**Kick-off: small six-axis robot arm**

We supply machine builders, who fit our units into their own assembly, dispensing and test cells. They ask for a table-top six-axis industrial arm that can stand close to guards and to other arms. We plan 800 a year. The control cabinet is a separate project.

**Work**
- Payload 3 kg, with its mass centre at the tool flange's face. Reach 560 mm from the shoulder axis to the wrist centre.
- Base and shoulder turn at 400 degrees a second or more. Repeatability ±0.03 mm.
- The base turns through at least 300 degrees. If the control fails at full speed, the arm must stop itself within 30 degrees past its range.
- Mean power in a work cycle: 1 kW at most.
- No homing run after a power cut.

**Fit**
- Tool flange to ISO 9409-1-31.5-4-M5.
- Upright on four M10 bolts on a 150 mm square.
- Base within 210 x 270 mm in plan, without the mating plug. Moving links no wider than 230 mm.
- Mass 28 kg at most, so that two people can lift it in.

**Surroundings and use**
- IP65. Cells are hosed down.
- No cable or hose outside the arm. Twelve signal lines and four 4 mm air lines must be available at the forearm.
- Anything that needs yearly attention is reached without taking a joint apart.
- We include a slim teaching rod that reaches at least 150 mm past the flange.

**Cost**

Aim for a factory cost of 7,500 euros per arm, without the cabinet.

**Means**

We are a medium-sized machinery maker with machining centres, lathes, grinding, sheet-metal work, welding, painting and assembly. Our suppliers cover every usual kind of casting, forging, moulding, stamping, extrusion, printing, heat treatment and plating, and the motion-control catalogues.

The designer's answer:

**1. What the stretched arm asks**

The tool face lies 72 mm past the wrist centre, so the payload hangs 632 mm from the shoulder: 3 × 9.81 × 0.632 = 18.6 N m. The arm's own weight brings J2 to about 54 N m (estimate). At the elbow the payload asks 3 × 9.81 × 0.377 = 11.1 N m, and the total is about 22 (estimate). J4 and J5 see 3 × 9.81 × 0.072 = 2.1 N m and the wrist's weight, under 3 in all.

**2. Gears without backlash**

At 632 mm, 0.03 mm is 10 seconds of arc. A planetary gear with 3 minutes of backlash would let the tool move 0.55 mm. All six axes therefore get strain wave gears with crossed roller output bearings. Motors are 6,000 rpm servos with brakes.

| Axis | Motor | Total ratio | Motor torque × ratio | Rated, N m | Speed, deg/s |
|---|---|---|---|---|---|
| J1 | 400 W | 80 | 102 | 39 | 450 |
| J2 | 400 W | 80 | 102 | 63 | 450 |
| J3 | 200 W | 67.9 | 43 | 25 | 525 |
| J4 | 100 W | 60 | 19 | 5.4 | 600 |
| J5 | 50 W | 60 | 9.6 | 5.4 | 600 |
| J6 | 50 W | 42.9 | 6.9 | 3.7 | 800 |

Torques are before losses. J3 takes a size 20 gear, since a size 17 of the same ratio is rated 16 N m. J2's brake holds 1.3 × 80 = 104 N m. The motors' nameplates add up to 1,200 W. Two 750 W motors at J1 and J2 would alone make 1,500.

**3. A shoulder that stays under 230 mm**

The turret forks into two ears, and the upper arm's barrel lies between them. The J2 gear's output is held to one ear. A 6816 bearing in the barrel runs on a hollow journal in the other, so the gear's bearing doesn't carry the arm alone.

The J2 motor lies in line with its gear. A belt drive would need a second motor above the barrel, but the J3 motor leaves only about 16 mm there. In line, gear, adapter and motor take 46 + 6 + 114 = 166 mm. The motor's end reaches 99 mm from the middle, inside an ear cover that ends at 103.2. Its 78 mm corners pass through the 80 mm bearing bore before the journal goes in.

J3 is the opposite case. A motor in line with its gear would stand 76 + 97 = 173 mm out. A belt of 3 mm pitch brings it down into the upper arm, which also takes its weight off the elbow.

**4. Keep the last motor out of the wrist**

A 50 W motor in line with J6, pushed back to the far side of the wrist barrel, would put the tool face at 87 + 25 + 10 − 37.5 = 84.5 mm. J5's gear and bearing are also in its way. Both wrist motors therefore lie across the forearm. J6 is driven by a belt, a shaft on the J5 axis and a mitre pair. The price is that J5 also turns the flange slightly, which the controller takes out.

**5. Cables past fast shafts**

J1 and J4 have hollow gears with belt-driven inputs, since a motor in line would block the bore. A PTFE-coated tube, fixed in the driven link, keeps the harness off each fast shaft. J4's tube has a 15.5 mm bore, and two 5 mm and two 4 mm lines fill a third of it.

At J2 the lines roll as a U between a 69 mm PTFE drum round the motor and a lined wall 106.5 mm across. A hatch in the arm's back opens this race. At J3 five of them cross through a 38 mm journal bore.

One 72-contact connector serves the arm. Two valves in the forearm feed four ports, beside a 12-pin socket. Wired to that socket, the valves would take three of its twelve signals. The user line therefore has 15 cores of 0.08 mm², and three of them leave it for the valves. At 0.7 mm each, the 15 bundle to 4.52 × 0.7 = 3.2 mm, so the line stays at 4 mm with its sleeve, and the J2 race needs no more room. On the connector, phases, earths and two empty rows take 18 + 6 + 12 = 36 contacts. Brakes, encoders, battery board, signals and valves take 2 + 14 + 4 + 12 + 3 = 35 of the other 36.

**6. Stopping a runaway**

A rigid stop for J1 that gave by 1 mm would have to take 88 J / 1 mm = 88 kN. Here a lug on the base meets a slider in the turret at 170.9 degrees. The slider folds an aluminium tube, 14 × 1 mm. The stretched arm carries about 88 J (estimate), and the drive pushes with 98 / 0.0535 = 1.8 kN, as long as its amplifier limits the torque. At 7.1 kN on the slider the arm alone stops in 88 / (7.1 − 1.8) = 17 mm.

**7. Castings, covers and water**

The six links are sand cast in A356 with walls of about 4.5 mm. The upper arm milled from solid would start from a block of over 20 kg, and milling six such links doesn't fit into 7,500 euros beside six servos and gears. Pressure dies can't draw these hollow links, and 800 a year won't pay for six sets. The castings need cores, draft and 2.5 mm of stock on machined faces. Bearing and gear seats are then bored.

The covers are PC-ABS, 2.3 mm thick. Ear, upper-arm and forearm covers each fit both sides, so five moulds make eight covers. They lie on 2 mm closed-cell foam, and shoulder screws stop its squeeze at 1.2 mm. Solid rubber would bow them between screws. Lip seals close J1, J4 and the bearing sides of J2, J3 and J5. J1's and J4's run on hardened steel rings. On the gear sides of J2, J3 and J5, and at J6, the gears' own output seals must keep the water out.

**Making**
- Sand cast and milled: base, turret, upper arm, elbow, forearm, wrist.
- Turned: hub, journals, J2 adapter, bearing housings, hollow-shaft pulleys, guide tubes and funnels, seal rings, bevel shafts, wrist ring, J2 cable drum, tool flange, rod holder and tip. Sawn from tube: crush tubes, rod.
- Milled from block: J1 stop block and slider in tempered 42CrMo4, J4 motor mount, tool body.
- Laser cut: motor plates, connector plate, J1 stop keeper, hatches, brackets. The cable saddles are also bent.
- Moulded: covers, J2 cable guide, hatch shoe. Die cut: gaskets.
- Bought: motors, gears, bearings, seals, belts, mitre gears, connectors, valves, cells.

**Assembly and service**
1. Fit the J1 gear, stop block, motor and belt to the base. Add the turret with its guide tube and stop slider.
2. Build the J2 gear into the upper arm and set the arm between the ears. Fit hub, motor, drum, journal and cable guide through the ears, then the J3 motor.
3. Build the elbow with its J4 gear, set it between the cheeks, and fit the J3 gear and the J4 motor.
4. Screw on the forearm, then add wrist, J5 and J6 gears, cross shaft and wrist motors.
5. Tension the belts by sliding the motor plates. Thread the harness and lay the J2 loop through its hatch.
6. Fit board, battery and covers. Set zero with a two-pin gauge in reamed holes.
7. Each year, change the battery behind its side cover, with the encoders powered from the cabinet, and inspect the J2 loop.

**Check against the brief**
- Payload: met by estimate. J2 uses 54 of 63 N m, J3 about 22 of 25, and J4 and J5 under 3 of 5.4. A load held more than (5.4 − 3) / (3 × 9.81) = 0.08 m past the flange must be lighter.
- Reach: met, 255 + 305 = 560 mm.
- Speed: met. J1 turns at 450 degrees a second. J2 is set to 450 too, which takes 6,000 rpm at its gear's input. Catalogues usually allow a greased size 25 about 5,600, which still gives 420, so J2's setting must come down to that.
- Repeatability and mean power: to be tested. Link stiffness isn't worked out, and has to be before release.
- Base turn: met, 340 degrees. Runaway: not met yet. The tube is too weak for the motor's full peak of 3.8 N m, so the amplifier's torque limit must hold when the control fails. J1's amplifier is therefore specified with a current limit fixed in its hardware, at 98 / 80 = 1.2 N m of motor torque, which a failed control can't lift; the cabinet project has to provide it before the arm is released. Even then the weakest tube folds by 17 mm, of about 17.5 that its 25 mm length can give, and the 88 J are an estimate for the arm alone. The motor's rotor adds about 9 J at 6,000 rpm (estimate), which makes (88 + 9) / (7.1 − 1.8) = 18 mm, too much. A longer or stronger tube, with a pocket to suit, must therefore be worked out before release, and the test must show that it doesn't fold solid. The slider's travel ends about 22 degrees past the range. After a crash the turret comes off to change the tube.
- No homing: met with battery-backed absolute encoders. At 0.6 mA the 5.2 Ah pack lasts 8,700 h, just under a year if the cabinet is never on, so an arm that stays off needs its new pack sooner.
- Flange and floor bolts: met, four M5 on a 31.5 mm circle and four 11 mm holes on a 150 mm square.
- Base: met, 189 × 241 mm. Moving links: met, 206 mm at the ear covers.
- Mass: to be weighed. The budget is 23.4 kg with the tool, and my piece-by-piece estimate is about 25.4. Both are under 28.
- IP65: to be tested, also on an aged arm. The gears of J2, J3, J5 and J6 are ordered with output seals to IP65, since a plain grease seal doesn't stand a water jet; their makers have to confirm it. The forearm covers' rear ends have no screw and rely on soft foam. The lips at J2, J3 and J5 run on bare 7075, which they would wear; these journals still need a hard coating or steel rings like J1's.
- Lines: all run inside. Signals: met, with twelve free pins, since the valves have cores of their own. Air: missed. There are four ports, which the two valves switch in pairs, but the room for the valves is smaller than two catalogue valves on a manifold need. Their bay must grow to suit such a pair before release, with space that has to be found beside the J6 motor. The model still has the small bay.
- Yearly access: met, through the battery cover and the hatch in the arm's back, with every joint left together.
- Teaching rod: met, 175 mm.
- Volume: sand casting and seven moulds, five of them for covers, suit 800 a year. The feeding of the turret and upper arm castings wants a sectioned first piece.
- Cost: not costed. Sand castings, shared covers and catalogue drives serve it. The J3 gear works against it: its 72 mm housing is a special, where the catalogue's is about 93. Suppliers' prices for it and all other bought parts and castings, and our own machining and assembly, have to be added up against the 7,500 euros.
- Folding: J3 passes 147 degrees only with J4 within 5 degrees of zero, which the controller must enforce.
- Gear and motor sizes and ratings must be confirmed on the makers' sheets.

design.py (build123d, millimetres) builds the pieces and their assembly, and ends with product, the parts list, where each made piece names the folder of its shop programs. Its other words: bodies: what moves as one, the first standing still; joins: how the copies of a body hold; joints: a tree, each at 0 in the pose drawn; couples: gears, screws, belts and cables; cables: drawn only; order: each copy with the way it comes from, and how far; show: about six seconds of the product at work; stands: false if it is held, hung or bolted down; mounted: what a wall, door or bench holds; beside: lies by the product; yearly: how many are made in a year; spec: the ratings, loads, sizes and flows of such a product; drives: what moves each axis; tools: tool points with their payload; tolerances: datums, sizes and fits that matter, by piece. Part 1 of 5:

FILE: design.py
"""Six-axis industrial arm for 3 kg, 560 mm of reach, with a rod tool over a work board."""

import math
from collections import namedtuple
from functools import cache

from build123d import *


# ---------------------------------------------------------------- axes and pose
SHOULDER_Z = 325  # J2 above the floor
UPPER_ARM = 255  # J2 to J3
FOREARM = 305  # J3 to the wrist centre
FLANGE_Z = 72  # wrist centre to the tool face
LEAN, BEND, TIP = 13, 118, 49

# ---------------------------------------------------------------- shop sizes
WALL = 4.5  # of the castings
STOCK = 2.5  # on cast faces that are machined
DRAFT = 1.5
BLEND = 2.5  # in the castings' inside corners
LEAD = 0.5  # lead-in chamfer
EDGE_BREAK = 0.3  # the mill takes it off the rims of the castings' cut faces; it is left undrawn
PLAY, WIDE_PLAY, TIGHT, RUN = 0.03, 0.05, 0.06, 0.1  # off a spigot, off a large one, on a pressed shank, in a running gap
SMALL_GRIP, FORK_GRIP, GRIP = 0.015, 0.02, 0.03  # bearing seats are so much under size; retaining compound holds the rings when the arm is warm
FINE_PLAY, TRACK_GRIP = 0.02, 0.07  # off the spigot that centres the J2 motor; on the spigots under the seal tracks
SKIN, BOSS_WALL, LAND = 2.3, 1.6, 1.2  # of the moulded covers
GASKET_T, GASKET_GAP = 1.5, 1.2  # 40 Shore A, free and squeezed
FOAM_T, FOAM_SETBACK = 2, 0.6  # closed-cell gaskets under the moulded covers, which rubber would bow; they stay inside the rim and clear of its gate
PLATE_FOAM_T, PLATE_GAP = 1.5, 1  # the same foam under the floor plate, the lid and the J2 hatch, free and squeezed
SHOULDER, SHOULDER_HEAD, COVER_HOLE = 4, (6.5, 1.7, 2), 4.5  # the screws over foam seat on the metal and set the squeeze
LID_BOSS = (8, 11)  # cast behind each screw of the lid and of the J2 hatch: diameter, depth from the seat
ZERO_HOLE = (3, 3)  # a pair lies across each joint and takes a two-pin gauge
PITCH = {3: 0.5, 4: 0.7, 5: 0.8, 6: 1, 10: 1, 12: 1}
CLEAR = {3: 3.4, 4: 4.5, 5: 5.5, 10: 11}
HEAD = {3: (5.5, 3, 2.5), 4: (7, 4, 3), 5: (8.5, 5, 4)}  # ISO 4762: diameter, height, key
BUTTON = {3: (5.7, 1.65, 2), 4: (7.6, 2.2, 2.5)}  # ISO 7380
WASHER = {3: (3.2, 7, 0.5), 4: (4.3, 9, 0.8)}  # ISO 7089
SET_SCREW = (3, 4)  # ISO 4026
CORD, CORD_ROOM = 1.5, 1.2  # O-rings, free and squeezed

# ---------------------------------------------------------------- bought drives
# J1 to J4 have full-length gears. J2's is the catalogue's cup unit, 107 across and 46 long without its hub. The wrist has short-cup units.
# The motors have the lengths of compact catalogue servos with a brake.
# J3's gear has the cup of its size in a housing 72 across, which would be a special: the catalogue's unit is about 93 across
Gear = namedtuple("Gear", "size ratio torque od flange pcd count screw body back out_z cup out_d out_pcd out_count out_screw recess wall", defaults=[3])
J1_GEAR = Gear(25, 50, 39, 115, 9, 102, 12, 4, 90, 27.5, 21, 76, 76, 57, 12, 4, 0)
J2_GEAR = Gear(25, 80, 63, 107, 10, 96, 10, 5, 86, 0, 46, 64, 66, 52, 12, 5, 24)
J3_GEAR = Gear(20, 50, 25, 72, 7, 64, 12, 3, 56, 0, 38, 51, 44, 33, 8, 4, 0)
J4_GEAR = Gear(17, 50, 16, 80, 7, 72, 8, 3, 60, 29, 19, 50, 50, 36, 8, 3, 0)
J5_GEAR = Gear(14, 80, 5.4, 58, 5, 51, 8, 3, 44, 0, 27, 36, 36, 24, 8, 3, 0, wall=5)
J6_GEAR = J5_GEAR._replace(ratio=50, torque=3.7, out_z=25, out_pcd=28, out_count=12, recess=16, wall=3)
OUT_PROUD, OUT_PILOT, OUT_SPIGOT = 3, 1.5, 2  # an output stands out of its housing, enters its link, takes a spigot
CUP_WALL, CAM_T = 1, 6  # flexspline and wave generator
Hollow = namedtuple("Hollow", "bore shaft end_d end_z pcd")
J1_HOLLOW, J4_HOLLOW = Hollow(29, 35, 42, 33.5, 35.5), Hollow(19, 24, 32, 35.5, 25.5)
# The belts of J3 and J5 pull on keyed input shafts, each in two ball bearings: one in a boss of the rear cover, one in the output flange.
Stub = namedtuple("Stub", "d length boss_d boss code bearing ring")
J3_STUB, J5_STUB = Stub(10, 18, 30, 7, 6900, (10, 22, 6), 13.8), Stub(8, 9, 22, 1.5, 688, (8, 16, 5), 10.6)
STUB_LIP = 1  # keeps the rear bearing in
J2_PILOT, J2_CAM_HUB = (78, 2), 3  # the recess in the J2 gear that centres its motor; how far the wave generator's hub stands out
J2_CAM_END, J6_CAM_END = 3, 1.5  # end walls of the wave generators, which a screw draws onto the shaft

# Each motor has two sealed plugs a quarter turn apart, which don't fit each other's sockets: one for the 200 V phases and earth, one for brake and encoder.
ARM_PLUG, WRIST_PLUG, SIGNAL_PLUG, SOCKET_WALL = (8.4, 19.8, 12), (5.6, 15, 8), (5.6, 11, 8), 1
POWER_ANGLE, SIGNAL_ANGLE = 45, 135
Motor = namedtuple("Motor", "watts torque frame corner flange pilot pcd screw shaft stub rotor stator brake length plug")
MOTOR_400 = Motor(400, 1.27, 60, 78, 6, 50, 70, 4, 14, 20, 34, 52, 86, 114, ARM_PLUG)
MOTOR_200 = MOTOR_400._replace(watts=200, torque=0.64, stub=25, stator=38, brake=69, length=97)
MOTOR_50 = Motor(50, 0.16, 40, 53, 5, 30, 46, 3, 8, 14, 20, 36, 62, 87, WRIST_PLUG)
MOTOR_100 = MOTOR_50._replace(watts=100, torque=0.32, stator=49, brake=75, length=100)
PILOT_H, BRAKE, ENCODER = 2.5, 0.9, 0.7  # a motor's spigot; its brake housing and its encoder cap, as parts of the frame size
POWER_GLAND, SIGNAL_GLAND, GLAND_H = (9, 26), (7, 16), 5  # J2's two leads leave the stator: diameter, and how far back
LEAD_SOCKET_AT, SOCKET_LUG = (100, 26), (15, 2)  # they end in the upper arm's cheek, one on each side of the harness
SHAFT_THREAD = (5, 10)  # in the end of a 14 mm shaft
FLAT = 0.5  # on the bevel shafts, in the D bores of their wheels
KEYS = {8: (3, 1.2), 10: (3, 1.2), 14: (5, 2)}  # DIN 6885, by shaft: width, and how far it stands out
KEY_ROOM = 0.25  # over a key's back; its h9 flanks bear in a JS9 keyway, since the drives reverse

Belt = namedtuple("Belt", "pitch width teeth gear_teeth motor_teeth")
J1_BELT, J3_BELT = Belt(5, 9, 52, 32, 20), Belt(3, 9, 130, 38, 28)
J4_BELT, J5_BELT, J6_BELT = Belt(3, 6, 57, 36, 30), Belt(3, 6, 84, 24, 32), Belt(3, 6, 110, 24, 28)
HTD = {3: (0.38, 0.8, 1.3, 2), 5: (0.57, 1.1, 2.2, 3.2)}  # pitch line to land and to back, groove depth and width
RIM_T, RIM_H, RING_HUB, RING_RIM = 0.7, 2, 3, 1  # pulley flanges; the collar of a ring pulley, and how far it stands over the teeth
BELT_SLIDE = 3  # travel of a motor plate; only the motor's pulley has flanges, so a belt slides onto the other from the side

J2_BEARING, FORK_BEARING, SHAFT_BEARING = (80, 100, 10), (45, 58, 7), (8, 16, 5)  # 6816, 6809, 688
J1_SEAL, J4_SEAL, CAP = (130, 150, 7), (65, 80, 6), (47, 4)
J2_SEAL, J3_SEAL, J5_SEAL, SHAFT_SEAL = (80, 100, 5), (45, 58, 5), (45, 52, 4), (8, 16, 4)  # in front of the support bearings; on the cross shaft
J2_GEAR_SEAL, J2_GEAR_CAP, J6_GEAR_CAP, SEAL_GAP = (86, 108, 6), (16, 4), (12, 4), 0.5
J1_TRACK, J4_TRACK, TRACK_LEAD = (126, 14), (61, 9), (1, 2.5)  # hardened rings under the lips: bore and length; their lead-in, across and along

# ---------------------------------------------------------------- base
FOOT, FOOT_T, FOOT_R, FOOT_PITCH, FOOT_SPOT = 180, 14, 12, 150, 22  # the spot faces take ISO 7089 M10 washers
FOOT_DOWELS, DOWEL_D = [(-78, -52), (78, 52)], 6
DRUM_R, DRUM_TOP_R, BASE_H, DECK_T = 87, 80, 150, 6
BOX_W, BOX_Y, BOX_H, BOX_FRAME = 124, 122, 147, 11
PAD_W, PAD_H = 76, 143  # seat of the battery cover
J1_SEAT_Z = 170
FLOOR_HATCH, FLOOR_HATCH_Y, FLOOR_RIM, FLOOR_RECESS, FLOOR_Z, FLOOR_T = (132, 155, 35), 28.5, 9, 6, 17, 2
REAR_PLATE, REAR_Z, REAR_RIM, REAR_T, PLATE_T = (118, 128, 14), 78, 10, 4, 3
BATTERY_COVER, BATTERY_Z, BATTERY_RIM, BATTERY_COVER_H = (118, 74, 15), 81, 8, 7.5
BATTERY_DEEP, BATTERY_LEDGE, BATTERY_WINDOW = 14, 9, (78, 58, 7)
BRACKET_SCREWS, BATTERY_PACK, PACK_LUG, LEAD_HOLE = (45, 20), (52, 30, 15), (31, 2), (6, 32, 10)
PACK_X, BATTERY_PLUG, PLUG_DEEP = -5, (7, 6, 4.5), 4
GROMMET, LEAD_D, LEAD_PITCH = (4, 8.5, 1.2), 1.5, 2  # bore, lip and its thickness
BOARD, BOARD_T, BOARD_SCREWS, SPACER = (60, 44, 2), 1.6, (26, 18), (6, 6)
CONNECTOR_X, CONNECTOR, CONNECTOR_HOLES, CONNECTOR_CUT = 25.5, (43, 113, 4), (16, 51.5), (35, 82, 2)  # size 16B
CONNECTOR_OUT, CONNECTOR_IN = 24, 15
AIR_INLET, VENT, EARTH = (-25, -30), (-25, 30), (-14, 5)  # on the connector plate
INLET_SHANK, NIPPLE, TERMINAL = 6, 3, (13, 2)  # a ring terminal's wire leaves it so far out and so high
J1_MOTOR_ANGLE, J1_MOTOR_Z, MOTOR_PLATE_T = 103, 121, 4
J1_POSTS, POST_D = [(-19, 37), (-19, -37), (9, -37)], 14  # carry the motor plate
EARTH_POST, TIE_HOLE = (-2, -60), (5, -5, -38)  # from the J1 motor

# ---------------------------------------------------------------- turret
JOINT_GAP = 1.5
TURRET_R, TURRET_TOP_R, TURRET_TOP_Z, TURRET_SLOPE = 80, 84, 230, 5.5
TURRET_DECK_T, TURRET_HUB, DECK_RISE, DECK_D, DECK_BOSS = 7, (74, 9), 8, 146.5, 82
FEED_PAD, FEED_ANGLE = (24, 4.5), 114  # on the deck, so that the hub is fed from a riser as it freezes: width, height
THROAT = (147, 9)  # behind the J1 seal, the way for the cutters: diameter, depth
ZERO_ANGLE, ZERO_HEIGHTS = 220, (147, 162)  # J1's pair of zero holes
PLUG, PLUG_ANGLE, PLUG_HEIGHTS = (5, 5), -120, (175, 222)  # for the leak test, below and above the deck
EAR_IN, EAR_WEB, EAR_SEAT, EAR_RIM = 66, 73, 85, 9  # cast faces keep 3 from the link that moves between them
EAR_R, EAR_FOOT_R, EAR_LENGTH, ROOT_EDGE = 56, 45, 44, 5
ROOT_ROWS = [  # where an ear grows out of the drum: height; half width; inner face; outer face at the edge and in the middle
    (194, 35, 53, 69, 79),
    (212, 35.5, 53, 75, 83.5),
    (226, 36, 54, 79, 86),
    (234, 36.3, 60, 80.5, 86.5),
    (246, 37.5, 63, 82, 86.5),
    (262, 40.3, 65, 83, 86.5),
    (280, 43, 67, 83, 86.5),
]
EAR_COVER_H, EAR_COVER_EDGE, EAR_COVER_TAIL = 17, 10, 22  # high enough for the J2 motor's encoder
EAR_DUCT, DUCT_W = [(212, 58, 75), (236, 67, 80.5), (262, 69.5, 81)], 34  # cable way in the root: height, inner and outer face
EAR_SADDLE = 54  # below J2
LID_D, LID_T, LID_RIM, LID_FRAME = 94, 2, 10, 11.5
J1_TUBE, J1_TUBE_SEAT, J1_TUBE_Z = (26, 23), 44, 100  # outside and bore; its seat; its free end
J4_TUBE, J4_TUBE_SEAT, J4_TUBE_Z = (18, 15.5), 26, 27
TUBE_RIM, TUBE_MOUTH = (1.5, 2), 2.5  # flange and eased mouth of a guide tube
FUNNEL, FINGERS = (9, 4, 2), (6, 1.2, 2.5, 7.5)  # on a tube's free end: length on it and beyond it, wall; its fingers: number, wall, slit, length
SNAP_GROOVE, SNAP_PLAY = (7, 2.5, 0.4), 0.05  # in which the fingers catch: from the tube's end, width, depth
# The J1 stop: 0.9 degrees past the range a lug on the base meets the dog of a slider in the turret, and a pad takes the drive's own push.
# In a runaway (88 J, stretched out with 3 kg at 450 degrees a second, and 1.8 kN from the drive) the tube behind the pad folds, with 2.5 of
# room all round, and is then changed. It takes 5.9 to 7.2 kN, which is 7.1 to 8.6 kN at the dog with the slider's friction, and stops the arm
# in 17 to 13 mm of the 17.5 that it gives; the pocket's round corners start the first fold. At 8.6 kN the lug sees 340 MPa, the dog 540 and
# the keeper 620, of 950; no screw of the keeper takes over 4.5 kN, and none of the block over 3.
STOP_ANGLE, STOP_AT = 105, 53.5  # of the lug; radius of the slider's track
STOP_PLATE, STOP_EDGES, STOP_LUG = 6.5, (5.4, 54, 9), (7, 13, 50.3)  # the block: thickness; rim at the end screws, centre and radius of its shoulders; the lug's width, height and inner face
STOP_POCKET, SLIDER_LENGTH, DOG, SLIDER_PLAY, STOP_TRAVEL = (19, 7.5), 26, (10, 9, 11.5), 0.2, 21  # the pocket is as deep as wide; its corners
CRUSH_TUBE, STOP_PAD, PAD_SPIGOT, PAD_SQUEEZE = (14, 1, 25), 2, 3, 0.3
KEEPER_T, KEEPER_RIM, KEEPER_END = 5, 4, (32, 8)  # rim round its screws; centre and radius of its ends
KEEPER_RINGS = [(68.5, (-10, 0, 10)), (45.8, (45, 30, -30, -45))]  # its screws stand outside and inside the lug's track: radius, angles
HUB_D, HUB_FLANGE, HUB_RECESS = 68, (92, 5, 82), (62, 8)  # J2 hub: in the ear; its flange's diameter, thickness and bolt circle
J2_JOURNAL, J3_JOURNAL = (74, 93, 4, 87), (38, 66, 4, 56)  # bore; flange, its thickness and bolt circle
SADDLE, SADDLE_T, SADDLE_W, SADDLE_FOOT = (25, 19), 1, 10, 11
LINER_Z, LINER_HOLE, TURRET_LINER, ARM_LINER = 12, 11.5, (22, 0), (14.5, 2)  # the harness in a saddle: height, thickness; width and offset
LINER_SQUEEZE, PLUG_GRIP = 0.5, 0.04
GUIDE_BORE, GUIDE_GRIP, GUIDE_LUG, GUIDE_SCREW_ANGLES = 57.5, (57, 68), (3.2, 2), (60, 120)  # the harness guide in the J2 journal
GUIDE_SPARE, GUIDE_STEP, GUIDE_DRAFT, GUIDE_LEAN, GUIDE_BLEND = 21, 12, 0.6, 5, 1.1  # the mould's halves shut on the leaning step
# A line of the harness: diameter; place in the trunk; angle of its groove in the guide; lane in the ear; lane in the barrel
Lane = namedtuple("Lane", "d u v groove ear_x ear_r nest loop_r")
LANES = {
    "J6": Lane(5, 2.5, 2.5, 113, 84, 34.5, 1, 50.5), "J5": Lane(5, -2.5, -2.5, 125, 84, 40.5, 1, 45.4),
    "user": Lane(4, -2.3, 2.3, 136, 84, 29.5, 1, 40.8), "air": Lane(4, 2.3, -2.3, 146, 89, 35, 1, 36.7),
    "J4": Lane(5, -3, 6.7, 157, 90, 40.5, 0, 50.3), "J3": Lane(6, 2.5, 7.8, 170, 91, 28.5, 0, 44.3), "J2": Lane(6, 0, -8.1, 183, 96.5, 35, 0, 37.9),
}
LOOP_X, LOOP_NEST, LOOP_CLIMB, LOOP_ANGLES = (39.5, -2.2), 5, 14, (78, 325, 214)  # the two legs of the J2 loop; where the lines meet the ring, turn back and leave

# ---------------------------------------------------------------- upper arm
BARREL_X, BARREL_FACE_R, ARM_EDGE = 63, 56.5, 4
ARM_ROWS = [  # along the arm; half width; front at the edge and in the middle; back likewise
    (0, 62, -58.5, -60, 58.5, 60),
    (10, 62, -57.7, -59.2, 58.5, 60.2),
    (22, 62, -54.5, -56, 58.5, 61),
    (40, 62, -47.5, -48.5, 59, 63),
    (60, 62, -41, -39, 61, 65),
    (90, 62, -30, -24.5, 66, 67),
    (120, 62, -18, -10.5, 67.3, 67.5),
    (140, 62, -11, -1, 64, 65),
    (160, 62, -6, 8, 57, 59),
    (190, 62, -8, 20, 49, 50),
]
CROTCH_Z, CROTCH_R = 158, 28
CHEEK_IN, CHEEK_WEB, CHEEK_SEAT, COVER_RIM = 61, 69, 86, 7
CHEEK_R, CHEEK_FOOT_R, CHEEK_TURN, ARM_COVER_H, COVER_EDGE = 44, 49, 10.5, 11.5, 9
J2_OUT_X, ADAPTER_T, J2_BULKHEAD, ADAPTER_RING, ADAPTER_SPIGOT = 67, 6, 9.5, 80, (86, 80, 3)
# The J2 loop rolls in a race: a PTFE drum over the motor inside, a bored wall with a liner of polyester film outside, and a hatch in the arm's back.
RACE_D, RACE_OPEN, RACE_LINER = 107, (27, 20), 0.25  # the way up the arm: as far as x, from z
CABLE_DRUM, DRUM_X, DRUM_NOSE, DRUM_NECK = (69, 65.2), (-4.8, 41.5), (3, 1.4), 8.2  # its slot snaps over the power lead's gland
TIE_HOLES, TIE_D = (217, 233), 3  # in the drum, for the tie that holds the arm's end of the loop
RACE_HATCH, RACE_HATCH_RIM, RACE_HATCH_Y, RACE_HATCH_Z, RACE_WINDOW_DEEP = (63, 74, 16.5), 9, 66, 6, 27
SHOE_PLAY, SHOE_SCREWS, SHOE_BOSS, SHOE_DRAFT = 0.2, 12, 6.5, 1  # the moulded shoe under the hatch closes the race
SHOE_END_PLAY = 0.8  # room for the stub of its gate
SHOE_BLEND, SHOE_EDGE = 1.2, 1.5  # round its floor, inside and outside; a larger round would take the race from under the outer lines
ARM_PORT_AT, ARM_PORT_LEAN = (-46, -41.7, 56), 21.5  # a screw plug in the arm's front, for the leak test
J3_MOTOR_TURN = 25  # its face lies along the folded forearm
J3_PLATE_D, J3_PLATE_PCD, J3_BELT_X, CHEEK_WINDOW, CHEEK_SADDLE = 82, 72, 88.5, 56, 68

# ---------------------------------------------------------------- elbow
ELBOW_ROWS = [  # along J4; half width; top; bottom; fullness above and below
    (-48.5, 40, 35, 66, 4, 5.6),
    (-30, 46, 49, 66, 3.2, 4.6),
    (0, 50, 58, 65.5, 3, 3.6),
    (25, 50, 60, 65, 3, 3.3),
    (42, 49, 59, 63.5, 3, 3.1),
    (56, 46.5, 52, 58.5, 2.6, 2.6),
    (72, 44.5, 46, 48, 2.2, 2.2),
    (86, 44, 44, 44, 2, 2),
    (112.5, 44, 44, 44, 2, 2),
]
ELBOW_BACK, NECK_Z, NECK_GAP, HUB_R, HUB_X, HUB_BLEND = -46, 110, 1, 43, 58, 5
ELBOW_STEP = (48.5, 57)  # the flat on its nose: over J4, and from J3
J3_ROOM, HUB_WEB, HUB_HOLE, ELBOW_FRAME = 61, 7, 26, 10
ELBOW_COVER, ELBOW_COVER_Y, ELBOW_COVER_H, ELBOW_COVER_TAIL = (98, 75, 20), -15.5, 24, 34  # high over the J4 motor, low toward the top
J4_SEAT_Z, J4_BULKHEAD = 84, 10
MOUNT_H, MOUNT_T, MOUNT_W, MOUNT_ENDS, MOUNT_LEG, MOUNT_HOLE, MOUNT_SLOT = 21, 5, 54, (21, 55.5), (7, 22), 36, 3.6  # the hole clears the pulley's screws at both ends of the slots
MOUNT_SCREWS = [(x, y) for x in (-6, 6) for y in (-23, 23)]

# ---------------------------------------------------------------- forearm
FORE_ROWS = [  # along J4; half width; height at the edge and in the middle
    (109, 41, 13, 44),
    (120, 47, 22, 44),
    (132, 48, 32, 44),
    (146, 48, 37, 44),
    (165, 48, 38, 44),
    (230, 48, 38, 42.5),
    (FOREARM, 48, 38, 39.5),
]
FORK_IN, FORK_WEB, FORK_SEAT, FORK_R, FORK_LENGTH = 36.5, 41.5, 45.5, 38, 147
FORK_PAD, FORK_PAD_D = 35, 62  # inside the fork, round the J5 seal
FORE_COVER_H, FORE_COVER_EDGE, FORE_COVER_TAIL = 13, 8, 24
SCOOP = [(0, 41, 3), (48, 69, 33)]  # off the middle; behind the wrist centre; corner radius
FORE_FLANGE_T, CAP_Z, FORE_WINDOW = 10, 245, (106, 43, 8, 114)
PORT_X, PORT_Y, PORT_Z, PORT_PITCH, SOCKET_Z, PORT_WALL = 14, 41, 123, 12, 186, 6
PORT, USER_SOCKET = (9, 9, 5), (17, 15, 12)  # diameter, height, thread
SMALL_PLATE, SMALL_PLATE_SCREWS, FORK_BELT_X = (44, 58, 6), (12, 25), 52
VALVE_Z, VALVE_PLATE, VALVE, VALVE_SCREWS = 152, (16, 58, 6), (20, 36, 20), 12

# ---------------------------------------------------------------- wrist and tool
WRIST_R, WRIST_X, NOSE_R, NOSE_Z, RING_Z = 37.5, 33.5, 33, 42, 68
J6_O_RING, RING_LIP = 41, 1.3  # its bore, and the lip that backs it
WRIST_WEB, CHAMBER_D, CARTRIDGE_PCD, CARTRIDGE_END, J5_BEARING_X = 5, 30.5, 36, 48, 39.5
CARTRIDGE_RIM, CARTRIDGE_HEADS = (49, 0.2), 44  # the rim that keeps the J5 bearing in, and its play; seat of the screws
SHIM = 0.5  # behind each mitre gear, chosen to set the backlash
J6_SEAT_Z, J6_HOUSING_D, J6_HOUSING_T = 34, 24, 3
BEVEL_M, BEVEL_TEETH, BEVEL_FACE, BEVEL_HUB, BEVEL_SCREW_Z = 1, 20, 4, 15, 17
SHAFT_BEARINGS_AT, SHAFT_ENDS, COLLAR = (22, 32), (9, 55.5), (10, 3)  # from the wrist centre
SHAFT_D, SHAFT_SEAL_X, SHAFT_FLAT_X = 7.99, 41, 46.5
ISO_PCD, ISO_SPIGOT, ISO_RECESS, ISO_M, ISO_PIN = 31.5, 40, 20, 5, (5, 10)  # ISO 9409-1-31.5-4-M5
TOOL_W, TOOL_H, TOOL_R, TOOL_EDGE, TOOL_PILOT = 57, 46, 10, 4, 2
HOLDER_D, HOLDER_NOSE, HOLDER_H, HOLDER_SHANK, HOLDER_GRIP = 18, 13, (10, 16), (14, 10), 0.05
ROD_D, ROD_BORE, ROD_TIP, TIP_D, TIP_H = 8, 5, 247, 9.5, 10
BOND = 0.1  # room for retaining compound
BLOCK_W, BLOCK_H, WORK_W, WORK_Z, WORK_PITCH, WORK_PIN, WORK_PART = 130, 86, 68, 114, 48, (4, 40), (12, 4)


# ================================================================ planes, outlines and patterns
UP, DOWN = (Align.CENTER, Align.CENTER, Align.MIN), (Align.CENTER, Align.CENTER, Align.MAX)


def polar(r, angle):
    return r * math.cos(math.radians(angle)), r * math.sin(math.radians(angle))


def ring(pcd, count, start=None):
    """A bolt circle; the holes straddle the x axis unless the first one's angle is given."""
    return [polar(pcd / 2, (180 / count if start is None else start) + k * 360 / count) for k in range(count)]


def four(x, y):
    return [(x, y), (-x, y), (-x, -y), (x, -y)]


def above(z, x=0, y=0):
    return Plane((x, y, z), x_dir=(1, 0, 0), z_dir=(0, 0, 1))


def below(z, x=0, y=0):
    return Plane((x, y, z), x_dir=(1, 0, 0), z_dir=(0, 0, -1))


def side(x, z=0, y=0, turn=0):
    """A face that looks away from the link's middle; its x runs down the link, turned toward +y."""
    down, back = polar(1, turn)
    return Plane((x, y, z), x_dir=(0, back, -down), z_dir=(math.copysign(1, x), 0, 0))


def radial(r, z, angle=0):
    """A face on the side of a round piece."""
    return Plane((*polar(r, angle), z), x_dir=(0, 0, 1), z_dir=(*polar(1, angle), 0))


def inward(plane):
    return Plane(plane.origin, x_dir=plane.x_dir, z_dir=-plane.z_dir)


def disc(d, x=0, y=0):
    """Outlines are circles (x, y, r), anticlockwise, with a band drawn round them; one with a negative r presses the band in."""
    return ((x, y, d / 2),)


def oblong(w, h, r, x=0, y=0):
    return tuple((x + i * (w / 2 - r), y + j * (h / 2 - r), r) for i, j in ((1, -1), (1, 1), (-1, 1), (-1, -1)))


def slots(m, points, angle=0, wide=None):
    """Short slots, in which a belt is tightened."""
    (u, v), r = polar(BELT_SLIDE / 2, angle), (wide or CLEAR[m]) / 2
    return [((x - u, y - v, r), (x + u, y + v, r)) for x, y in points]


def inset(outline, by):
    return tuple((x, y, r - by) for x, y, r in outline)


def corners(outline):
    """Each circle of an outline, with the angles at which the band meets and leaves it."""
    leaves = [math.degrees(math.atan2(y1 - y0, x1 - x0) - math.acos((r0 - r1) / math.hypot(x1 - x0, y1 - y0)))
              for (x0, y0, r0), (x1, y1, r1) in zip(outline, outline[1:] + outline[:1])]
    return [(circle, leaves[k - 1], leaves[k - 1] + (leaves[k] - leaves[k - 1]) % math.copysign(360, circle[2])) for k, circle in enumerate(outline)]


def sketch(outline):
    with BuildSketch() as shape:
        if len(outline) == 1:
            with Locations(outline[0][:2]):
                Circle(outline[0][2])
        else:
            with BuildLine():
                arcs = [CenterArc((x, y), abs(r), a + 180 * (r < 0), b - a) for (x, y, r), a, b in corners(outline)]
                for arc, following in zip(arcs, arcs[1:] + arcs[:1]):
                    Line(arc @ 1, following @ 0)
            make_face()
    return shape.sketch


def along_edge(outline, x, by):
    """The two points at x that lie so far inside the straight edges of a two-circle outline."""
    (_, _, r0), (length, _, r1) = outline
    slant = math.asin((r0 - r1) / length)
    y = (r0 - by - x * math.sin(slant)) / math.cos(slant)
    return [(x, y), (x, -y)]


def centres(belt):
    """Distance between the axes of a belt's pulleys."""
    spare = belt.pitch * (belt.teeth - (belt.gear_teeth + belt.motor_teeth) / 2)
    step = belt.pitch * (belt.gear_teeth - belt.motor_teeth) / math.pi
    return (spare + math.sqrt(spare ** 2 - 2 * step ** 2)) / 4


# ================================================================ sculpted bodies
def faired(rows, count=16):
    """Rows at even steps, on curves that pass through the given ones without overshoot."""
    rates = [[(v - u) / (b[0] - a[0]) for u, v in zip(a, b)] for a, b in zip(rows, rows[1:])]
    slopes = [rates[0], *([2 * p * q / (p + q) if p * q > 0 else 0 for p, q in zip(a, b)] for a, b in zip(rates, rates[1:])), rates[-1]]
    out = []
    for i in range(count + 1):
        z = rows[0][0] + (rows[-1][0] - rows[0][0]) * i / count
        k = min(sum(row[0] <= z for row in rows), len(rows) - 1) - 1
        h = rows[k + 1][0] - rows[k][0]
        t = (z - rows[k][0]) / h
        out.append([(1 + 2 * t) * (1 - t) ** 2 * a + t * (1 - t) ** 2 * h * p + t * t * (3 - 2 * t) * b + t * t * (t - 1) * h * q
                    for a, b, p, q in zip(rows[k], rows[k + 1], slopes[k], slopes[k + 1])])
    return out


def crown(z, half, edge, middle):
    """A bow across a link, from flank to flank."""
    arc = max(2 * math.atan(abs(middle - edge) / abs(half)), 0.001)
    turns = [arc * k / 4 for k in range(-4, 5)]
    points = [Vector(half * math.sin(t) / math.sin(arc), middle + (edge - middle) * (1 - math.cos(t)) / (1 - math.cos(arc)), z) for t in turns]
    return Edge.make_spline(points, parameters=list(range(9)))


def flanked(z, half, front_edge, front, back_edge, back, corner=0):
    """A section with two flat flanks and a bowed front and back."""
    bows = crown(z, half, front_edge, front), crown(z, -half, back_edge, back)
    section = Face(Wire([bows[0], Edge.make_line(bows[0] @ 1, bows[1] @ 0), bows[1], Edge.make_line(bows[1] @ 1, bows[0] @ 0)]))
    return section.fillet_2d(corner, section.vertices()) if corner else section


def round_end(section, way):
    """Half a barrel about a joint's axis, which closes a flanked link at this section."""
    z = section.center().Z
    return Solid.revolve((section & Face.make_rect(200, 100, above(z, y=50))).faces()[0], 180, Axis((0, 0, z), (way, 0, 0)))


def oval(z, half, top, bottom, full_top, full_bottom):
    """A section that is widest at y = 0; a fullness of 2 is an ellipse, 6 nearly square."""
    points = []
    for c, s in (polar(1, 11.25 * k - 90) for k in range(32)):
        high, full = (top, full_top) if s > 0 else (bottom, full_bottom)
        r = (abs(c) ** full + abs(s) ** full) ** (-1 / full)
        points.append(Vector(half * c * r * (1 - 0.02 * abs(s) * r), high * s * r, z))
    return Face(Wire([Edge.make_spline(points, periodic=True, parameters=list(range(33)))]))


def spun(*profile, mode=Mode.ADD):
    """Adds the solid of revolution of (diameter, z) points about the piece's z axis."""
    with BuildSketch(Plane.XZ) as section:
        with BuildLine():
            Polyline(*[(d / 2, z) for d, z in profile], close=True)
        make_face()
    revolve(section.sketch, Axis.Z, mode=mode)


def post(plane, d, length, mode=Mode.ADD, points=((0, 0),)):
    """Round bosses or cored holes, from a plane outward; a negative length runs inward."""
    with Locations(plane), Locations(*points):
        Cylinder(d / 2, abs(length), align=UP if length > 0 else DOWN, mode=mode)


def slab(plane, outline, length, mode=Mode.ADD, taper=0):
    extrude(plane * sketch(outline), amount=abs(length), dir=plane.z_dir * math.copysign(1, length), taper=taper, mode=mode)


# ================================================================ machined features
# Each one cuts the piece that is being built, from the face that its plane lies in, and is noted for the machinist.
Cut = namedtuple("Cut", "kind name plane sizes")
CUTS = []


def note(kind, name, plane, **sizes):
    CUTS.append(Cut(kind, name, plane, sizes))


def face(name, plane, outline, band=None, over=STOCK):
    """Takes the stock off a face; band is how far the metal reaches in from the outline."""
    slab(plane, outline, over + 0.5, Mode.SUBTRACT)
    note("face", name, plane.offset(over), outline=outline, depth=over, band=band)


def pocket(name, plane, outline, depth, band=None):
    slab(plane, outline, -depth, Mode.SUBTRACT)
    note("pocket", name, plane, outline=outline, depth=depth, band=band)


def slit(name, plane, ends, width, depth):
    """Through a wall, and as wide as its cutter."""
    slab(plane, tuple((x, y, width / 2) for x, y in ends), -depth, Mode.SUBTRACT)
    note("slit", name, plane, ends=ends, width=width, depth=depth)


def bore(name, plane, d, depth, band=STOCK + 1, fit=False):
    """A round seat; a fit is bored to H7 and has a lead-in."""
    post(plane, d, -depth, Mode.SUBTRACT)
    if fit:
        with Locations(plane):
            Cone(d / 2, d / 2 + LEAD, LEAD, align=DOWN, mode=Mode.SUBTRACT)
    note("bore", name, plane, d=d, depth=depth, band=band, fit=fit)


def spigot(name, plane, d, depth, around):
    """Leaves a round spigot with a lead-in standing on a flat shoulder."""
    with BuildSketch(Plane(plane.origin, x_dir=plane.x_dir, z_dir=-plane.y_dir)) as waste:
        with BuildLine():
            Polyline((d / 2 - LEAD, 0), (d / 2, -LEAD), (d / 2, -depth), (around / 2, -depth), (around / 2, 0), close=True)
        make_face()
    revolve(waste.sketch, Axis(plane.origin, plane.z_dir), mode=Mode.SUBTRACT)
    note("spigot", name, plane, d=d, depth=depth, around=around)


def back_face(name, plane, hole, d, under):
    """A seat for screw heads on the far side of a web, cut through the hole in its middle."""
    post(plane.offset(-under), d, -STOCK - 0.5, Mode.SUBTRACT)
    note("back face", name, plane, hole=hole, d=d, under=under)


def chamber(name, plane, hole, d, start, end):
    """A bore that is wider than the hole through which it is cut, between two depths."""
    post(plane.offset(-start), d, start - end, Mode.SUBTRACT)
    note("chamber", name, plane, hole=hole, d=d, start=start, end=end)


def drilled(name, plane, points, d, depth, how="drill"):
    """how: drill, ream, or flat for a spot face or counterbore."""
    post(plane, d, -depth, Mode.SUBTRACT, points)
    if how == "ream":
        post(plane, d - 0.2, -depth - 1, Mode.SUBTRACT, points)
    note(how, name, plane, points=points, d=d, depth=depth)


def zero_hole(axis, origin, way):
    """A gauge hole in a cast face that looks along way."""
    plane, (d, depth) = Plane(origin, z_dir=way).offset(1), ZERO_HOLE
    post(plane, d, -depth - 1, Mode.SUBTRACT)
    note("ream", f"zero of {axis}", plane, points=[(0, 0)], d=d, depth=depth + 1)


def tapped(name, plane, points, m, depth, through=False, core=None):
    pitch = PITCH[m]
    core = core or (depth if through else depth + 3 * pitch)
    with BuildPart() as hole:
        Cylinder(m / 2, depth, align=DOWN)
        Cylinder((m - pitch) / 2, core, align=DOWN)
    with Locations(plane), Locations(*points):
        add(hole.part, mode=Mode.SUBTRACT)
    note("tap", name, plane, points=points, d=m, depth=depth, core=core, pitch=pitch, through=through)


def channel(name, plane, d, width, depth):
    """A ring groove in a face."""
    with BuildSketch(plane) as room:
        Circle((d + width) / 2)
        Circle((d - width) / 2, mode=Mode.SUBTRACT)
    extrude(room.sketch, amount=-depth, mode=Mode.SUBTRACT)
    note("channel", name, plane, d=d, width=width, depth=depth)


def turned(*profile):
    """A turned blank from (diameter, z) points, out along the outside and back through the bore; a third number chamfers that corner."""
    points = []
    for k, (d, z, *edge) in enumerate(profile):
        for near in (profile[k - 1], profile[(k + 1) % len(profile)]) if edge else ():
            way = Vector((near[0] - d) / 2, near[1] - z).normalized() * edge[0]
            points.append((d + 2 * way.X, z + way.Y))
        points += [] if edge else [(d, z)]
    spun(*points)
    note("turn", "profile", Plane.XY, profile=points)


def recess(d, floor, start, end):
    """A groove round a turned piece or in its bore, from the diameter d to its floor."""
    spun((2 * d - floor, start), (floor, start), (floor, end), (2 * d - floor, end), mode=Mode.SUBTRACT)
    note("recess", "groove", Plane.XY, d=d, floor=floor, start=start, end=end)


def sheet(outline, t, windows=(), holes=()):
    """A flat blank on z = 0 with windows (outlines) and holes (diameter, points)."""
    openings = [*(disc(d, *point) for d, points in holes for point in points), *windows]
    with BuildSketch() as blank:
        add(sketch(outline))
        for opening in openings:
            add(sketch(opening), mode=Mode.SUBTRACT)
    extrude(blank.sketch, amount=t)
    note("blank", "blank", above(t), outline=outline, t=t, openings=openings)


# ================================================================ layout
ARM = Pos(0, 0, SHOULDER_Z) * Rot(LEAN, 0, 0)
FORE = ARM * Pos(0, 0, UPPER_ARM) * Rot(BEND, 0, 0)  # elbow and forearm: z along J4, y toward the back of the arm
WRIST = FORE * Pos(0, 0, FOREARM) * Rot(TIP, 0, 0)
SIDES = (-1, 1)

Hatch = namedtuple("Hatch", "outline rim screws m")  # an opening's cover, its sealing band and its screws
EDGE = 3.7  # cover screws from the edge


def oblong_hatch(size, rim, m, between=False):
    """Screws in the four corners, and on large plates between them too."""
    w, h, r = size
    off = r - (r - rim / 2) / math.sqrt(2)
    middles = [((w - rim) / 2, 0), (0, (h - rim) / 2), ((rim - w) / 2, 0), (0, (rim - h) / 2)] if between else []
    return Hatch(oblong(*size), rim, (*four(w / 2 - off, h / 2 - off), *middles), m)


EAR = ((0, 0, EAR_R), (EAR_LENGTH, 0, EAR_FOOT_R))
CHEEK = ((0, 0, CHEEK_R), (centres(J3_BELT), 0, CHEEK_FOOT_R))
FORK = ((0, 0, FORK_R), (FORK_LENGTH, 0, FORK_R))
EAR_HATCH = Hatch(EAR, EAR_RIM, (*(polar(EAR_R - EDGE, a) for a in (135, 225)), *along_edge(EAR, 30, EDGE),
                                 *((EAR_LENGTH + x, y) for x, y in (polar(EAR_FOOT_R - EDGE, a) for a in (40, -40)))), 3)
CHEEK_HATCH = Hatch(CHEEK, COVER_RIM, (*(polar(CHEEK_R - EDGE, a) for a in (135, 225)), *along_edge(CHEEK, 42, EDGE), *along_edge(CHEEK, 128, EDGE), (CHEEK[1][0] + CHEEK_FOOT_R - EDGE, 0)), 3)
FORK_HATCH = Hatch(FORK, COVER_RIM, ((EDGE - FORK_R, 0), *along_edge(FORK, 42, EDGE), *along_edge(FORK, 138, EDGE)), 3)
ELBOW_HATCH = oblong_hatch(ELBOW_COVER, COVER_RIM, 3)
BATTERY_HATCH = oblong_hatch(BATTERY_COVER, BATTERY_RIM, 3, between=True)
FLOOR_PLATE = oblong_hatch(FLOOR_HATCH, FLOOR_RIM, 3, between=True)
REAR_HATCH = oblong_hatch(REAR_PLATE, REAR_RIM, 4, between=True)
RACE_LID = oblong_hatch(RACE_HATCH, RACE_HATCH_RIM, 3)
LID_HATCH = Hatch(disc(LID_D), LID_RIM, tuple(ring(LID_D - LID_RIM, 4)), 3)

FLOOR_SEAT = below(FLOOR_RECESS, y=FLOOR_HATCH_Y)
REAR_SEAT = Plane((0, BOX_Y, REAR_Z), x_dir=(1, 0, 0), z_dir=(0, 1, 0))
BATTERY_SEAT = side(-FOOT / 2, BATTERY_Z)
BRACKET_SEAT = BATTERY_SEAT.offset(-BATTERY_DEEP)
J1_MOTOR_SEAT = Plane(Rot(0, 0, J1_MOTOR_ANGLE) * Pos(centres(J1_BELT), 0, J1_MOTOR_Z))
TURRET_TOP = Plane(Pos(0, 0, TURRET_TOP_Z) * Rot(-TURRET_SLOPE, 0, 0))
LID_SEAT = TURRET_TOP.offset(-LID_T - PLATE_GAP)
TURRET_CONE = (BASE_H + JOINT_GAP - STOCK, TURRET_TOP_Z + 10)
PLUG_SEATS = [radial(TURRET_R + (TURRET_TOP_R - TURRET_R) * (z - TURRET_CONE[0]) / (TURRET_CONE[1] - TURRET_CONE[0]), z, PLUG_ANGLE) for z in PLUG_HEIGHTS]
ELBOW_SEAT = Plane((0, ELBOW_COVER_Y, ELBOW_BACK), x_dir=(0, 1, 0), z_dir=(0, 0, -1))
PORT_PAD = Plane((PORT_X, PORT_Y, 0), x_dir=(0, 0, 1), z_dir=(0, 1, 0))
PORTS = [(PORT_Z + k * PORT_PITCH, 0) for k in range(4)]
SADDLE_SCREWS = [(0, s * (SADDLE[0] / 2 + SADDLE_T + SADDLE_FOOT - 3.5)) for s in SIDES]

STOP_HOLES = [polar(J1_GEAR.pcd / 2, k * 180 / J1_GEAR.count) for k in (-3, -1, 1, 3)]  # four of the J1 gear's screws

J1_OUT_Z, J4_OUT_Z = J1_SEAT_Z + J1_GEAR.out_z, J4_SEAT_Z + J4_GEAR.out_z
J1_HEADS_Z, J4_HEADS_Z = J1_OUT_Z + TURRET_HUB[1], J4_OUT_Z + FORE_FLANGE_T
J2_MOTOR_X = J2_OUT_X - J2_GEAR.out_z - ADAPTER_T
J3_OUT_X = CHEEK_WEB + J3_GEAR.flange - J3_GEAR.out_z
J5_OUT_X = FORK_WEB + J5_GEAR.flange - J5_GEAR.out_z
J6_GEAR_Z = J6_SEAT_Z + J6_HOUSING_T
J6_OUT_Z = J6_GEAR_Z + J6_GEAR.out_z
J2_BEARING_X = BARREL_X - J2_SEAL[2] - SEAL_GAP - J2_BEARING[2]
J3_BEARING_X = HUB_X - J3_SEAL[2] - SEAL_GAP - FORK_BEARING[2]
DECK_Z = J1_OUT_Z - OUT_PILOT + DECK_RISE
RACE_X, RACE_HOLE = (J2_BULKHEAD - J2_MOTOR_X, J2_BEARING_X - WALL), J2_BEARING[1] - 8
RACE_SEAT = Plane((sum(RACE_X) / 2, RACE_HATCH_Y, RACE_HATCH_Z), x_dir=(1, 0, 0), z_dir=(0, 1, 0))
ARM_PORT = Plane(ARM_PORT_AT, x_dir=(1, 0, 0), z_dir=(0, *polar(1, 180 - ARM_PORT_LEAN)))
RACE_WINDOW = inset(RACE_LID.outline, RACE_HATCH_RIM)
STOP_SEAT = Plane(Rot(0, 0, STOP_ANGLE + 180) * below(DECK_Z, STOP_AT).location)  # under the turret's deck; x points outward
CRUSH_Y, (STOP_W, STOP_R) = SLIDER_LENGTH / 2 + STOP_PAD, STOP_POCKET
STOP_END = CRUSH_Y + CRUSH_TUBE[2] + STOP_R - math.sqrt(STOP_R ** 2 - (STOP_R - (STOP_W - CRUSH_TUBE[0]) / 2) ** 2)  # a tube's edge touches the pocket's corners
STOP_ROOM = oblong(STOP_W, 2 * STOP_END, STOP_R)
KEEPER_SCREWS = [(x - STOP_AT, y) for r, angles in KEEPER_RINGS for x, y in (polar(r, angle) for angle in angles)]
GREASE_PORT = radial(WRIST_R, 0, -90)  # under the wrist
GUIDE_SCREWS = [polar(J2_JOURNAL[3] / 2, angle) for angle in GUIDE_SCREW_ANGLES]


def ear(x, down=0):
    return side(x, SHOULDER_Z - down)


def cheek(x, down=0):
    return Plane(side(x, UPPER_ARM, turn=CHEEK_TURN).location * Pos(down, 0))


def j3_motor_seat(x):
    foot = cheek(x, centres(J3_BELT)).origin
    return side(x, foot.Z, foot.Y, -J3_MOTOR_TURN)


def fork(x, behind=0):
    return side(x, FOREARM - behind)


def bolts(gear):
    return ring(gear.pcd, gear.count, 0)


def out_bolts(gear):
    return ring(gear.out_pcd, gear.out_count, 0)


def motor_bolts(motor):
    return ring(motor.pcd, 4)


# ================================================================ castings as they leave the sand: the skin, and the room that the core leaves
@cache
def base_skin():
    with BuildPart() as skin:
        with BuildPart() as box:  # holds the J1 motor and the connector
            slab(above(-STOCK), oblong(BOX_W + 5, BOX_Y + 30, 10, y=BOX_Y / 2 + 15), BOX_H + STOCK, taper=1)
            fillet(box.faces().sort_by(Axis.Z)[-1].edges(), 4)
            split(bisect_by=REAR_SEAT.offset(STOCK), keep=Keep.BOTTOM)
        with BuildPart() as pad:
            slab(above(-STOCK), oblong(60, PAD_W + 5, 5, x=-FOOT / 2 + 10), PAD_H + STOCK, taper=1)
            fillet(pad.faces().sort_by(Axis.Z)[-1].edges(), 2)
            split(bisect_by=BATTERY_SEAT.offset(STOCK), keep=Keep.BOTTOM)
        spun((0, -STOCK), (2 * DRUM_R + 2, -STOCK), (2 * DRUM_TOP_R, BASE_H + STOCK),
             (J1_TRACK[0] + 2 * STOCK + 1, BASE_H + STOCK), (J1_TRACK[0] + 2 * STOCK, J1_SEAT_Z + STOCK), (0, J1_SEAT_Z + STOCK))
        fillet(skin.edges(Select.NEW).filter_by(lambda edge: edge.center().Z > 0), BLEND)
        spun((0, 1), (2 * DRUM_R + 4, 1), (2 * DRUM_R + 4, FOOT_T), (2 * DRUM_R - 2, FOOT_T + 4), (0, FOOT_T + 4))
        with BuildPart() as foot:
            slab(above(-STOCK), oblong(FOOT, FOOT, FOOT_R), FOOT_T + STOCK, taper=DRAFT)
            fillet(foot.faces().sort_by(Axis.Z)[-1].edges(), 3)
    return skin.part


@cache
def base_room():
    ceiling, hole, depth = BASE_H - DECK_T, J1_GEAR.body - 2 * STOCK, BOX_Y - BOX_FRAME
    with BuildPart() as room:
        spun((0, FLOOR_Z), (2 * (DRUM_R - WALL), FLOOR_Z), (2 * (DRUM_TOP_R - WALL), ceiling), (J1_TRACK[0] - 10, ceiling), (J1_TRACK[0] - 12, BASE_H + 7),
             (hole, J1_SEAT_Z - 11), (hole, J1_SEAT_Z + STOCK + 1), (0, J1_SEAT_Z + STOCK + 1))
        slab(above(FLOOR_Z), oblong(BOX_W + 4 - 2 * WALL, depth, 8, y=depth / 2), BOX_H - WALL - FLOOR_Z, taper=1)
        slab(BRACKET_SEAT.offset(-BATTERY_LEDGE), oblong(2 * BASE_H, BATTERY_WINDOW[1] + 2 * WALL, 5), 30, Mode.SUBTRACT)
        post(J1_MOTOR_SEAT.offset(MOTOR_PLATE_T - STOCK), POST_D, BASE_H - J1_MOTOR_Z + 4, Mode.SUBTRACT, [*J1_POSTS, EARTH_POST])
        slab(below(FLOOR_Z + 1, y=FLOOR_HATCH_Y), inset(FLOOR_PLATE.outline, FLOOR_RIM), FLOOR_Z + STOCK + 2)
        slab(REAR_SEAT.offset(STOCK + 1), inset(REAR_HATCH.outline, REAR_RIM), -BOX_FRAME - STOCK - 3)
        slab(BRACKET_SEAT.offset(STOCK), inset(BATTERY_HATCH.outline, BATTERY_RIM + 2), BATTERY_DEEP + 1)
        slab(BRACKET_SEAT.offset(STOCK + 1), inset(oblong(*BATTERY_WINDOW), 2), -BATTERY_LEDGE - STOCK - 3)
    return room.part

@cache
def turret_skin():
    low, high = TURRET_CONE
    with BuildPart() as skin:
        with Locations((0, 0, low)):
            Cone(TURRET_R, TURRET_TOP_R, high - low, align=UP, rotation=(0, 0, 90))
        split(bisect_by=TURRET_TOP, keep=Keep.BOTTOM)
        fillet(skin.faces().filter_by(GeomType.PLANE).sort_by(Axis.Z)[-1].edges(), 4)
        for s in SIDES:
            loft([Rot(0, 0, -90 * s) * flanked(z, half, inner, inner + 0.3, edge, middle, ROOT_EDGE) for z, half, inner, edge, middle in faired(ROOT_ROWS, 20)])
            with BuildPart() as lug:
                slab(ear(s * EAR_IN), EAR, EAR_SEAT + STOCK - EAR_IN)
                fillet(lug.faces().sort_by(Axis.X)[0 if s > 0 else -1].edges(), 2)
    return skin.part


@cache
def turret_room():
    low, under, throat = BASE_H + JOINT_GAP - STOCK - 1, J1_OUT_Z - OUT_PILOT, THROAT[0] - 2 * STOCK + 1
    seal, skirt, hole, deck = J1_SEAL[1] - 2 * STOCK, 2 * (TURRET_R - WALL), J1_TUBE_SEAT - 2 * STOCK, DECK_Z + TURRET_DECK_T
    with BuildPart() as room:
        spun((0, low), (seal, low), (seal, low + 8.5), (throat, low + 8.5), (throat, low + 18), (skirt, low + 22), (skirt, DECK_Z - 5), (skirt - 5, DECK_Z - STOCK), (DECK_BOSS + 10, DECK_Z - STOCK),
             (DECK_BOSS + 2 * STOCK, under - STOCK), (hole, under - STOCK), (hole, J1_HEADS_Z + STOCK), (TURRET_HUB[0] + 1, J1_HEADS_Z + STOCK), (TURRET_HUB[0] + 5, deck), (skirt - 2, deck), (skirt + 4, deck + 3),
             (2 * (TURRET_TOP_R - WALL), TURRET_TOP_Z + 10), (0, TURRET_TOP_Z + 10))
        split(bisect_by=TURRET_TOP.offset(-WALL), keep=Keep.BOTTOM)
        slab(above(deck - 1), tuple((*polar(r, FEED_ANGLE), FEED_PAD[0] / 2) for r in ((DECK_BOSS + FEED_PAD[0]) / 2 - 1, TURRET_R)), FEED_PAD[1] + 1, Mode.SUBTRACT)
        post(TURRET_TOP, LID_D + 2 * WALL, -LID_FRAME, Mode.SUBTRACT)
        post(LID_SEAT, LID_BOSS[0], -LID_BOSS[1], Mode.SUBTRACT, LID_HATCH.screws)
        post(TURRET_TOP.offset(1), LID_D - 2 * LID_RIM, -LID_FRAME - 2)
        slab(STOP_SEAT, inset(STOP_ROOM, -WALL), -STOP_W - WALL, Mode.SUBTRACT)
        post(STOP_SEAT, 2 * STOP_R + 2, -STOP_W - WALL + 1, Mode.SUBTRACT, [(STOP_W / 2 - 1, s * (STOP_END - STOP_R + 4)) for s in SIDES])  # tie its ends to the wall
        post(STOP_SEAT, 2 * KEEPER_RIM + 2.5, -15.5, Mode.SUBTRACT, KEEPER_SCREWS)
        with BuildPart(mode=Mode.SUBTRACT):  # and its roof to the lid's frame
            slab(STOP_SEAT, inset(STOP_ROOM, 1 - WALL), -STOP_W - 2 * WALL - 1)
            post(above(DECK_Z), LID_D + WALL, 2 * STOP_W, Mode.INTERSECT)
        slab(STOP_SEAT.offset(STOCK + 1), inset(STOP_ROOM, 2), -STOP_W - STOCK + 1)
        for s in SIDES:
            slab(ear(s * (EAR_WEB + STOCK)), inset(EAR, EAR_RIM + 2), EAR_SEAT - EAR_WEB + 1)
            loft([above(z) * sketch(oblong(outer - inner, DUCT_W, 5, s * (inner + outer) / 2)) for z, inner, outer in EAR_DUCT], ruled=True)
        for s, d in ((-1, HUB_D), (1, J2_BEARING[0])):
            post(ear(s * (EAR_IN - 1)), d - 2 * STOCK, EAR_SEAT - EAR_IN)
    return room.part


def crotch(more=0):
    """The gap between the cheeks."""
    with BuildPart() as gap:
        with BuildSketch(Plane.XZ):
            with Locations((0, CROTCH_Z - more)):
                RectangleRounded(2 * (CHEEK_IN - 1 + more), 100, CROTCH_R + more, align=(Align.CENTER, Align.MIN))
        extrude(amount=90, both=True)
    return gap.part


@cache
def arm_skin():
    half, sections = ARM_ROWS[0][1], [flanked(*row, ARM_EDGE) for row in faired(ARM_ROWS)]
    with BuildPart() as skin:
        loft(sections)
        add(round_end(sections[0], -1))
        add(crotch(), mode=Mode.SUBTRACT)
        for s in SIDES:
            post(side(s * (half - 1)), 2 * BARREL_FACE_R, BARREL_X + STOCK - half + 1)
            with BuildPart() as plate:
                slab(cheek(s * CHEEK_IN), CHEEK, CHEEK_SEAT + STOCK - CHEEK_IN)
                fillet(plate.faces().sort_by(Axis.X)[0 if s > 0 else -1].edges(), 3)
        slab(j3_motor_seat(-CHEEK_IN - 3), oblong(MOTOR_200.frame + 21, MOTOR_200.frame + 21, 21.5), -17, taper=18)  # keeps the wall round the motor's flange
        slab(RACE_SEAT.offset(STOCK), inset(RACE_LID.outline, -0.5), -22, taper=-3)
    return skin.part


@cache
def arm_room():
    rows = [(z, half - WALL, a + WALL + max(b - a, 0) / 4, b + WALL, c - WALL, d - WALL) for z, half, a, b, c, d in ARM_ROWS[:-1]]
    seat, barrel, left, right = J2_GEAR_SEAL[1], 2 * ARM_ROWS[0][-1] - 2, RACE_X[0] + STOCK, RACE_X[1] - STOCK
    sections = [flanked(*row, BLEND) for row in faired(rows)]
    with BuildPart() as room:
        loft(sections)
        add(round_end(sections[0], -1))
        add(crotch(WALL), mode=Mode.SUBTRACT)
        with BuildPart(mode=Mode.SUBTRACT):  # the two bulkheads, and the race between them
            post(side(-BARREL_X), barrel, -2 * BARREL_X)
            post(Plane.YZ.offset(left), RACE_D - 2 * STOCK, right - left, Mode.SUBTRACT)
            slab(above(RACE_OPEN[1], (left + RACE_OPEN[0]) / 2), oblong(RACE_OPEN[0] - left, 2 * barrel, 1), barrel, Mode.SUBTRACT)
        post(side(-J2_MOTOR_X - STOCK), seat - 2 * STOCK, BARREL_X - J2_MOTOR_X + 1)
        post(side(-J2_MOTOR_X - STOCK - 1), ADAPTER_SPIGOT[0] - 2 * STOCK, -J2_BULKHEAD - 2 * STOCK - 2)
        post(side(right - 1), RACE_HOLE, BARREL_X - right + STOCK + 2)
        slab(RACE_SEAT.offset(STOCK + 1), inset(RACE_WINDOW, 2), -RACE_WINDOW_DEEP - STOCK)
        post(RACE_SEAT, LID_BOSS[0], -LID_BOSS[1], Mode.SUBTRACT, RACE_LID.screws)
        for s, d in ((-1, J3_GEAR.body), (1, FORK_BEARING[0])):
            slab(cheek(s * (CHEEK_WEB + STOCK)), inset(CHEEK, COVER_RIM + 2), CHEEK_SEAT - CHEEK_WEB + 1)
            post(cheek(s * (CHEEK_IN - 1)), d - 2 * STOCK, CHEEK_SEAT - CHEEK_IN)
        for corner, deep in ((11, 10.5), (14, 18)):  # for the motor's flange, and for its screws
            slab(j3_motor_seat(-CHEEK_WEB - STOCK - 1), oblong(MOTOR_200.frame + 6, MOTOR_200.frame + 6, corner), -deep)
        post(cheek(CHEEK_WEB + STOCK + 1, centres(J3_BELT)), CHEEK_WINDOW, -18)
    return room.part


@cache
def elbow_skin():
    with BuildPart() as skin:
        loft([oval(*row) for row in faired(ELBOW_ROWS, 18)])
        post(side(HUB_X + STOCK, turn=90), 2 * HUB_R, -2 * (HUB_X + STOCK))
        fillet(skin.edges(Select.NEW), HUB_BLEND)
        with BuildSketch(Plane.YZ):
            with Locations(Location(ELBOW_STEP)):
                RectangleRounded(30, 30, 1.5, align=Align.MIN)
        extrude(amount=HUB_R, both=True, mode=Mode.SUBTRACT)
    return skin.part


@cache
def elbow_room():
    rows = [(z, half - WALL, top - WALL - 0.5, bottom - WALL, a, b) for z, half, top, bottom, a, b in ELBOW_ROWS[:-1]]
    heads = J3_OUT_X - HUB_WEB
    with BuildPart() as room:
        loft([oval(*row) for row in faired(rows, 14)])
        split(bisect_by=above(ELBOW_BACK + ELBOW_FRAME))
        split(bisect_by=below(J4_SEAT_Z - J4_BULKHEAD))
        slab(above(ELBOW_STEP[1] - WALL, y=ELBOW_STEP[0] - WALL + 10), oblong(2 * HUB_R, 20, 1), 30, Mode.SUBTRACT)
        post(side(J3_BEARING_X - WALL), FORK_BEARING[1] + 2 * WALL + 2, HUB_R, Mode.SUBTRACT)
        post(side(STOCK - heads), J3_GEAR.out_pcd + 11, HUB_R, Mode.SUBTRACT)
        post(side(-heads - 1), J3_ROOM + 2 * WALL, HUB_R, Mode.SUBTRACT)
        post(side(HUB_X + STOCK + 1), FORK_BEARING[1] - 2 * STOCK, -HUB_R)
        post(side(-J3_OUT_X - OUT_PILOT - STOCK), J3_ROOM - 2 * STOCK, HUB_X - J3_OUT_X)
        post(side(-HUB_X), HUB_HOLE - 2 * STOCK, -HUB_R)
        post(above(J4_SEAT_Z - J4_BULKHEAD - 1), J4_GEAR.body - 2 * STOCK, J4_BULKHEAD + STOCK + 2)
        post(above(J4_SEAT_Z + STOCK), J4_SEAL[1] - 2 * STOCK, NECK_Z - J4_SEAT_Z + 1)
        slab(ELBOW_SEAT.offset(STOCK + 1), inset(ELBOW_HATCH.outline, COVER_RIM), -ELBOW_FRAME - STOCK - 5)
    return room.part


def fork_gap(more=0):
    """The room in which the wrist swings, scooped out above and below for its nose."""
    with BuildPart() as gap:
        for y, behind, r in (*((-y, b, r) for y, b, r in SCOOP[:0:-1]), *SCOOP):
            with BuildSketch(Plane.XZ.offset(y)):
                with Locations((0, FOREARM - behind - more)):
                    RectangleRounded(2 * (FORK_IN + more), 160, r + more, align=(Align.CENTER, Align.MIN))
        loft(ruled=True)
    return gap.part
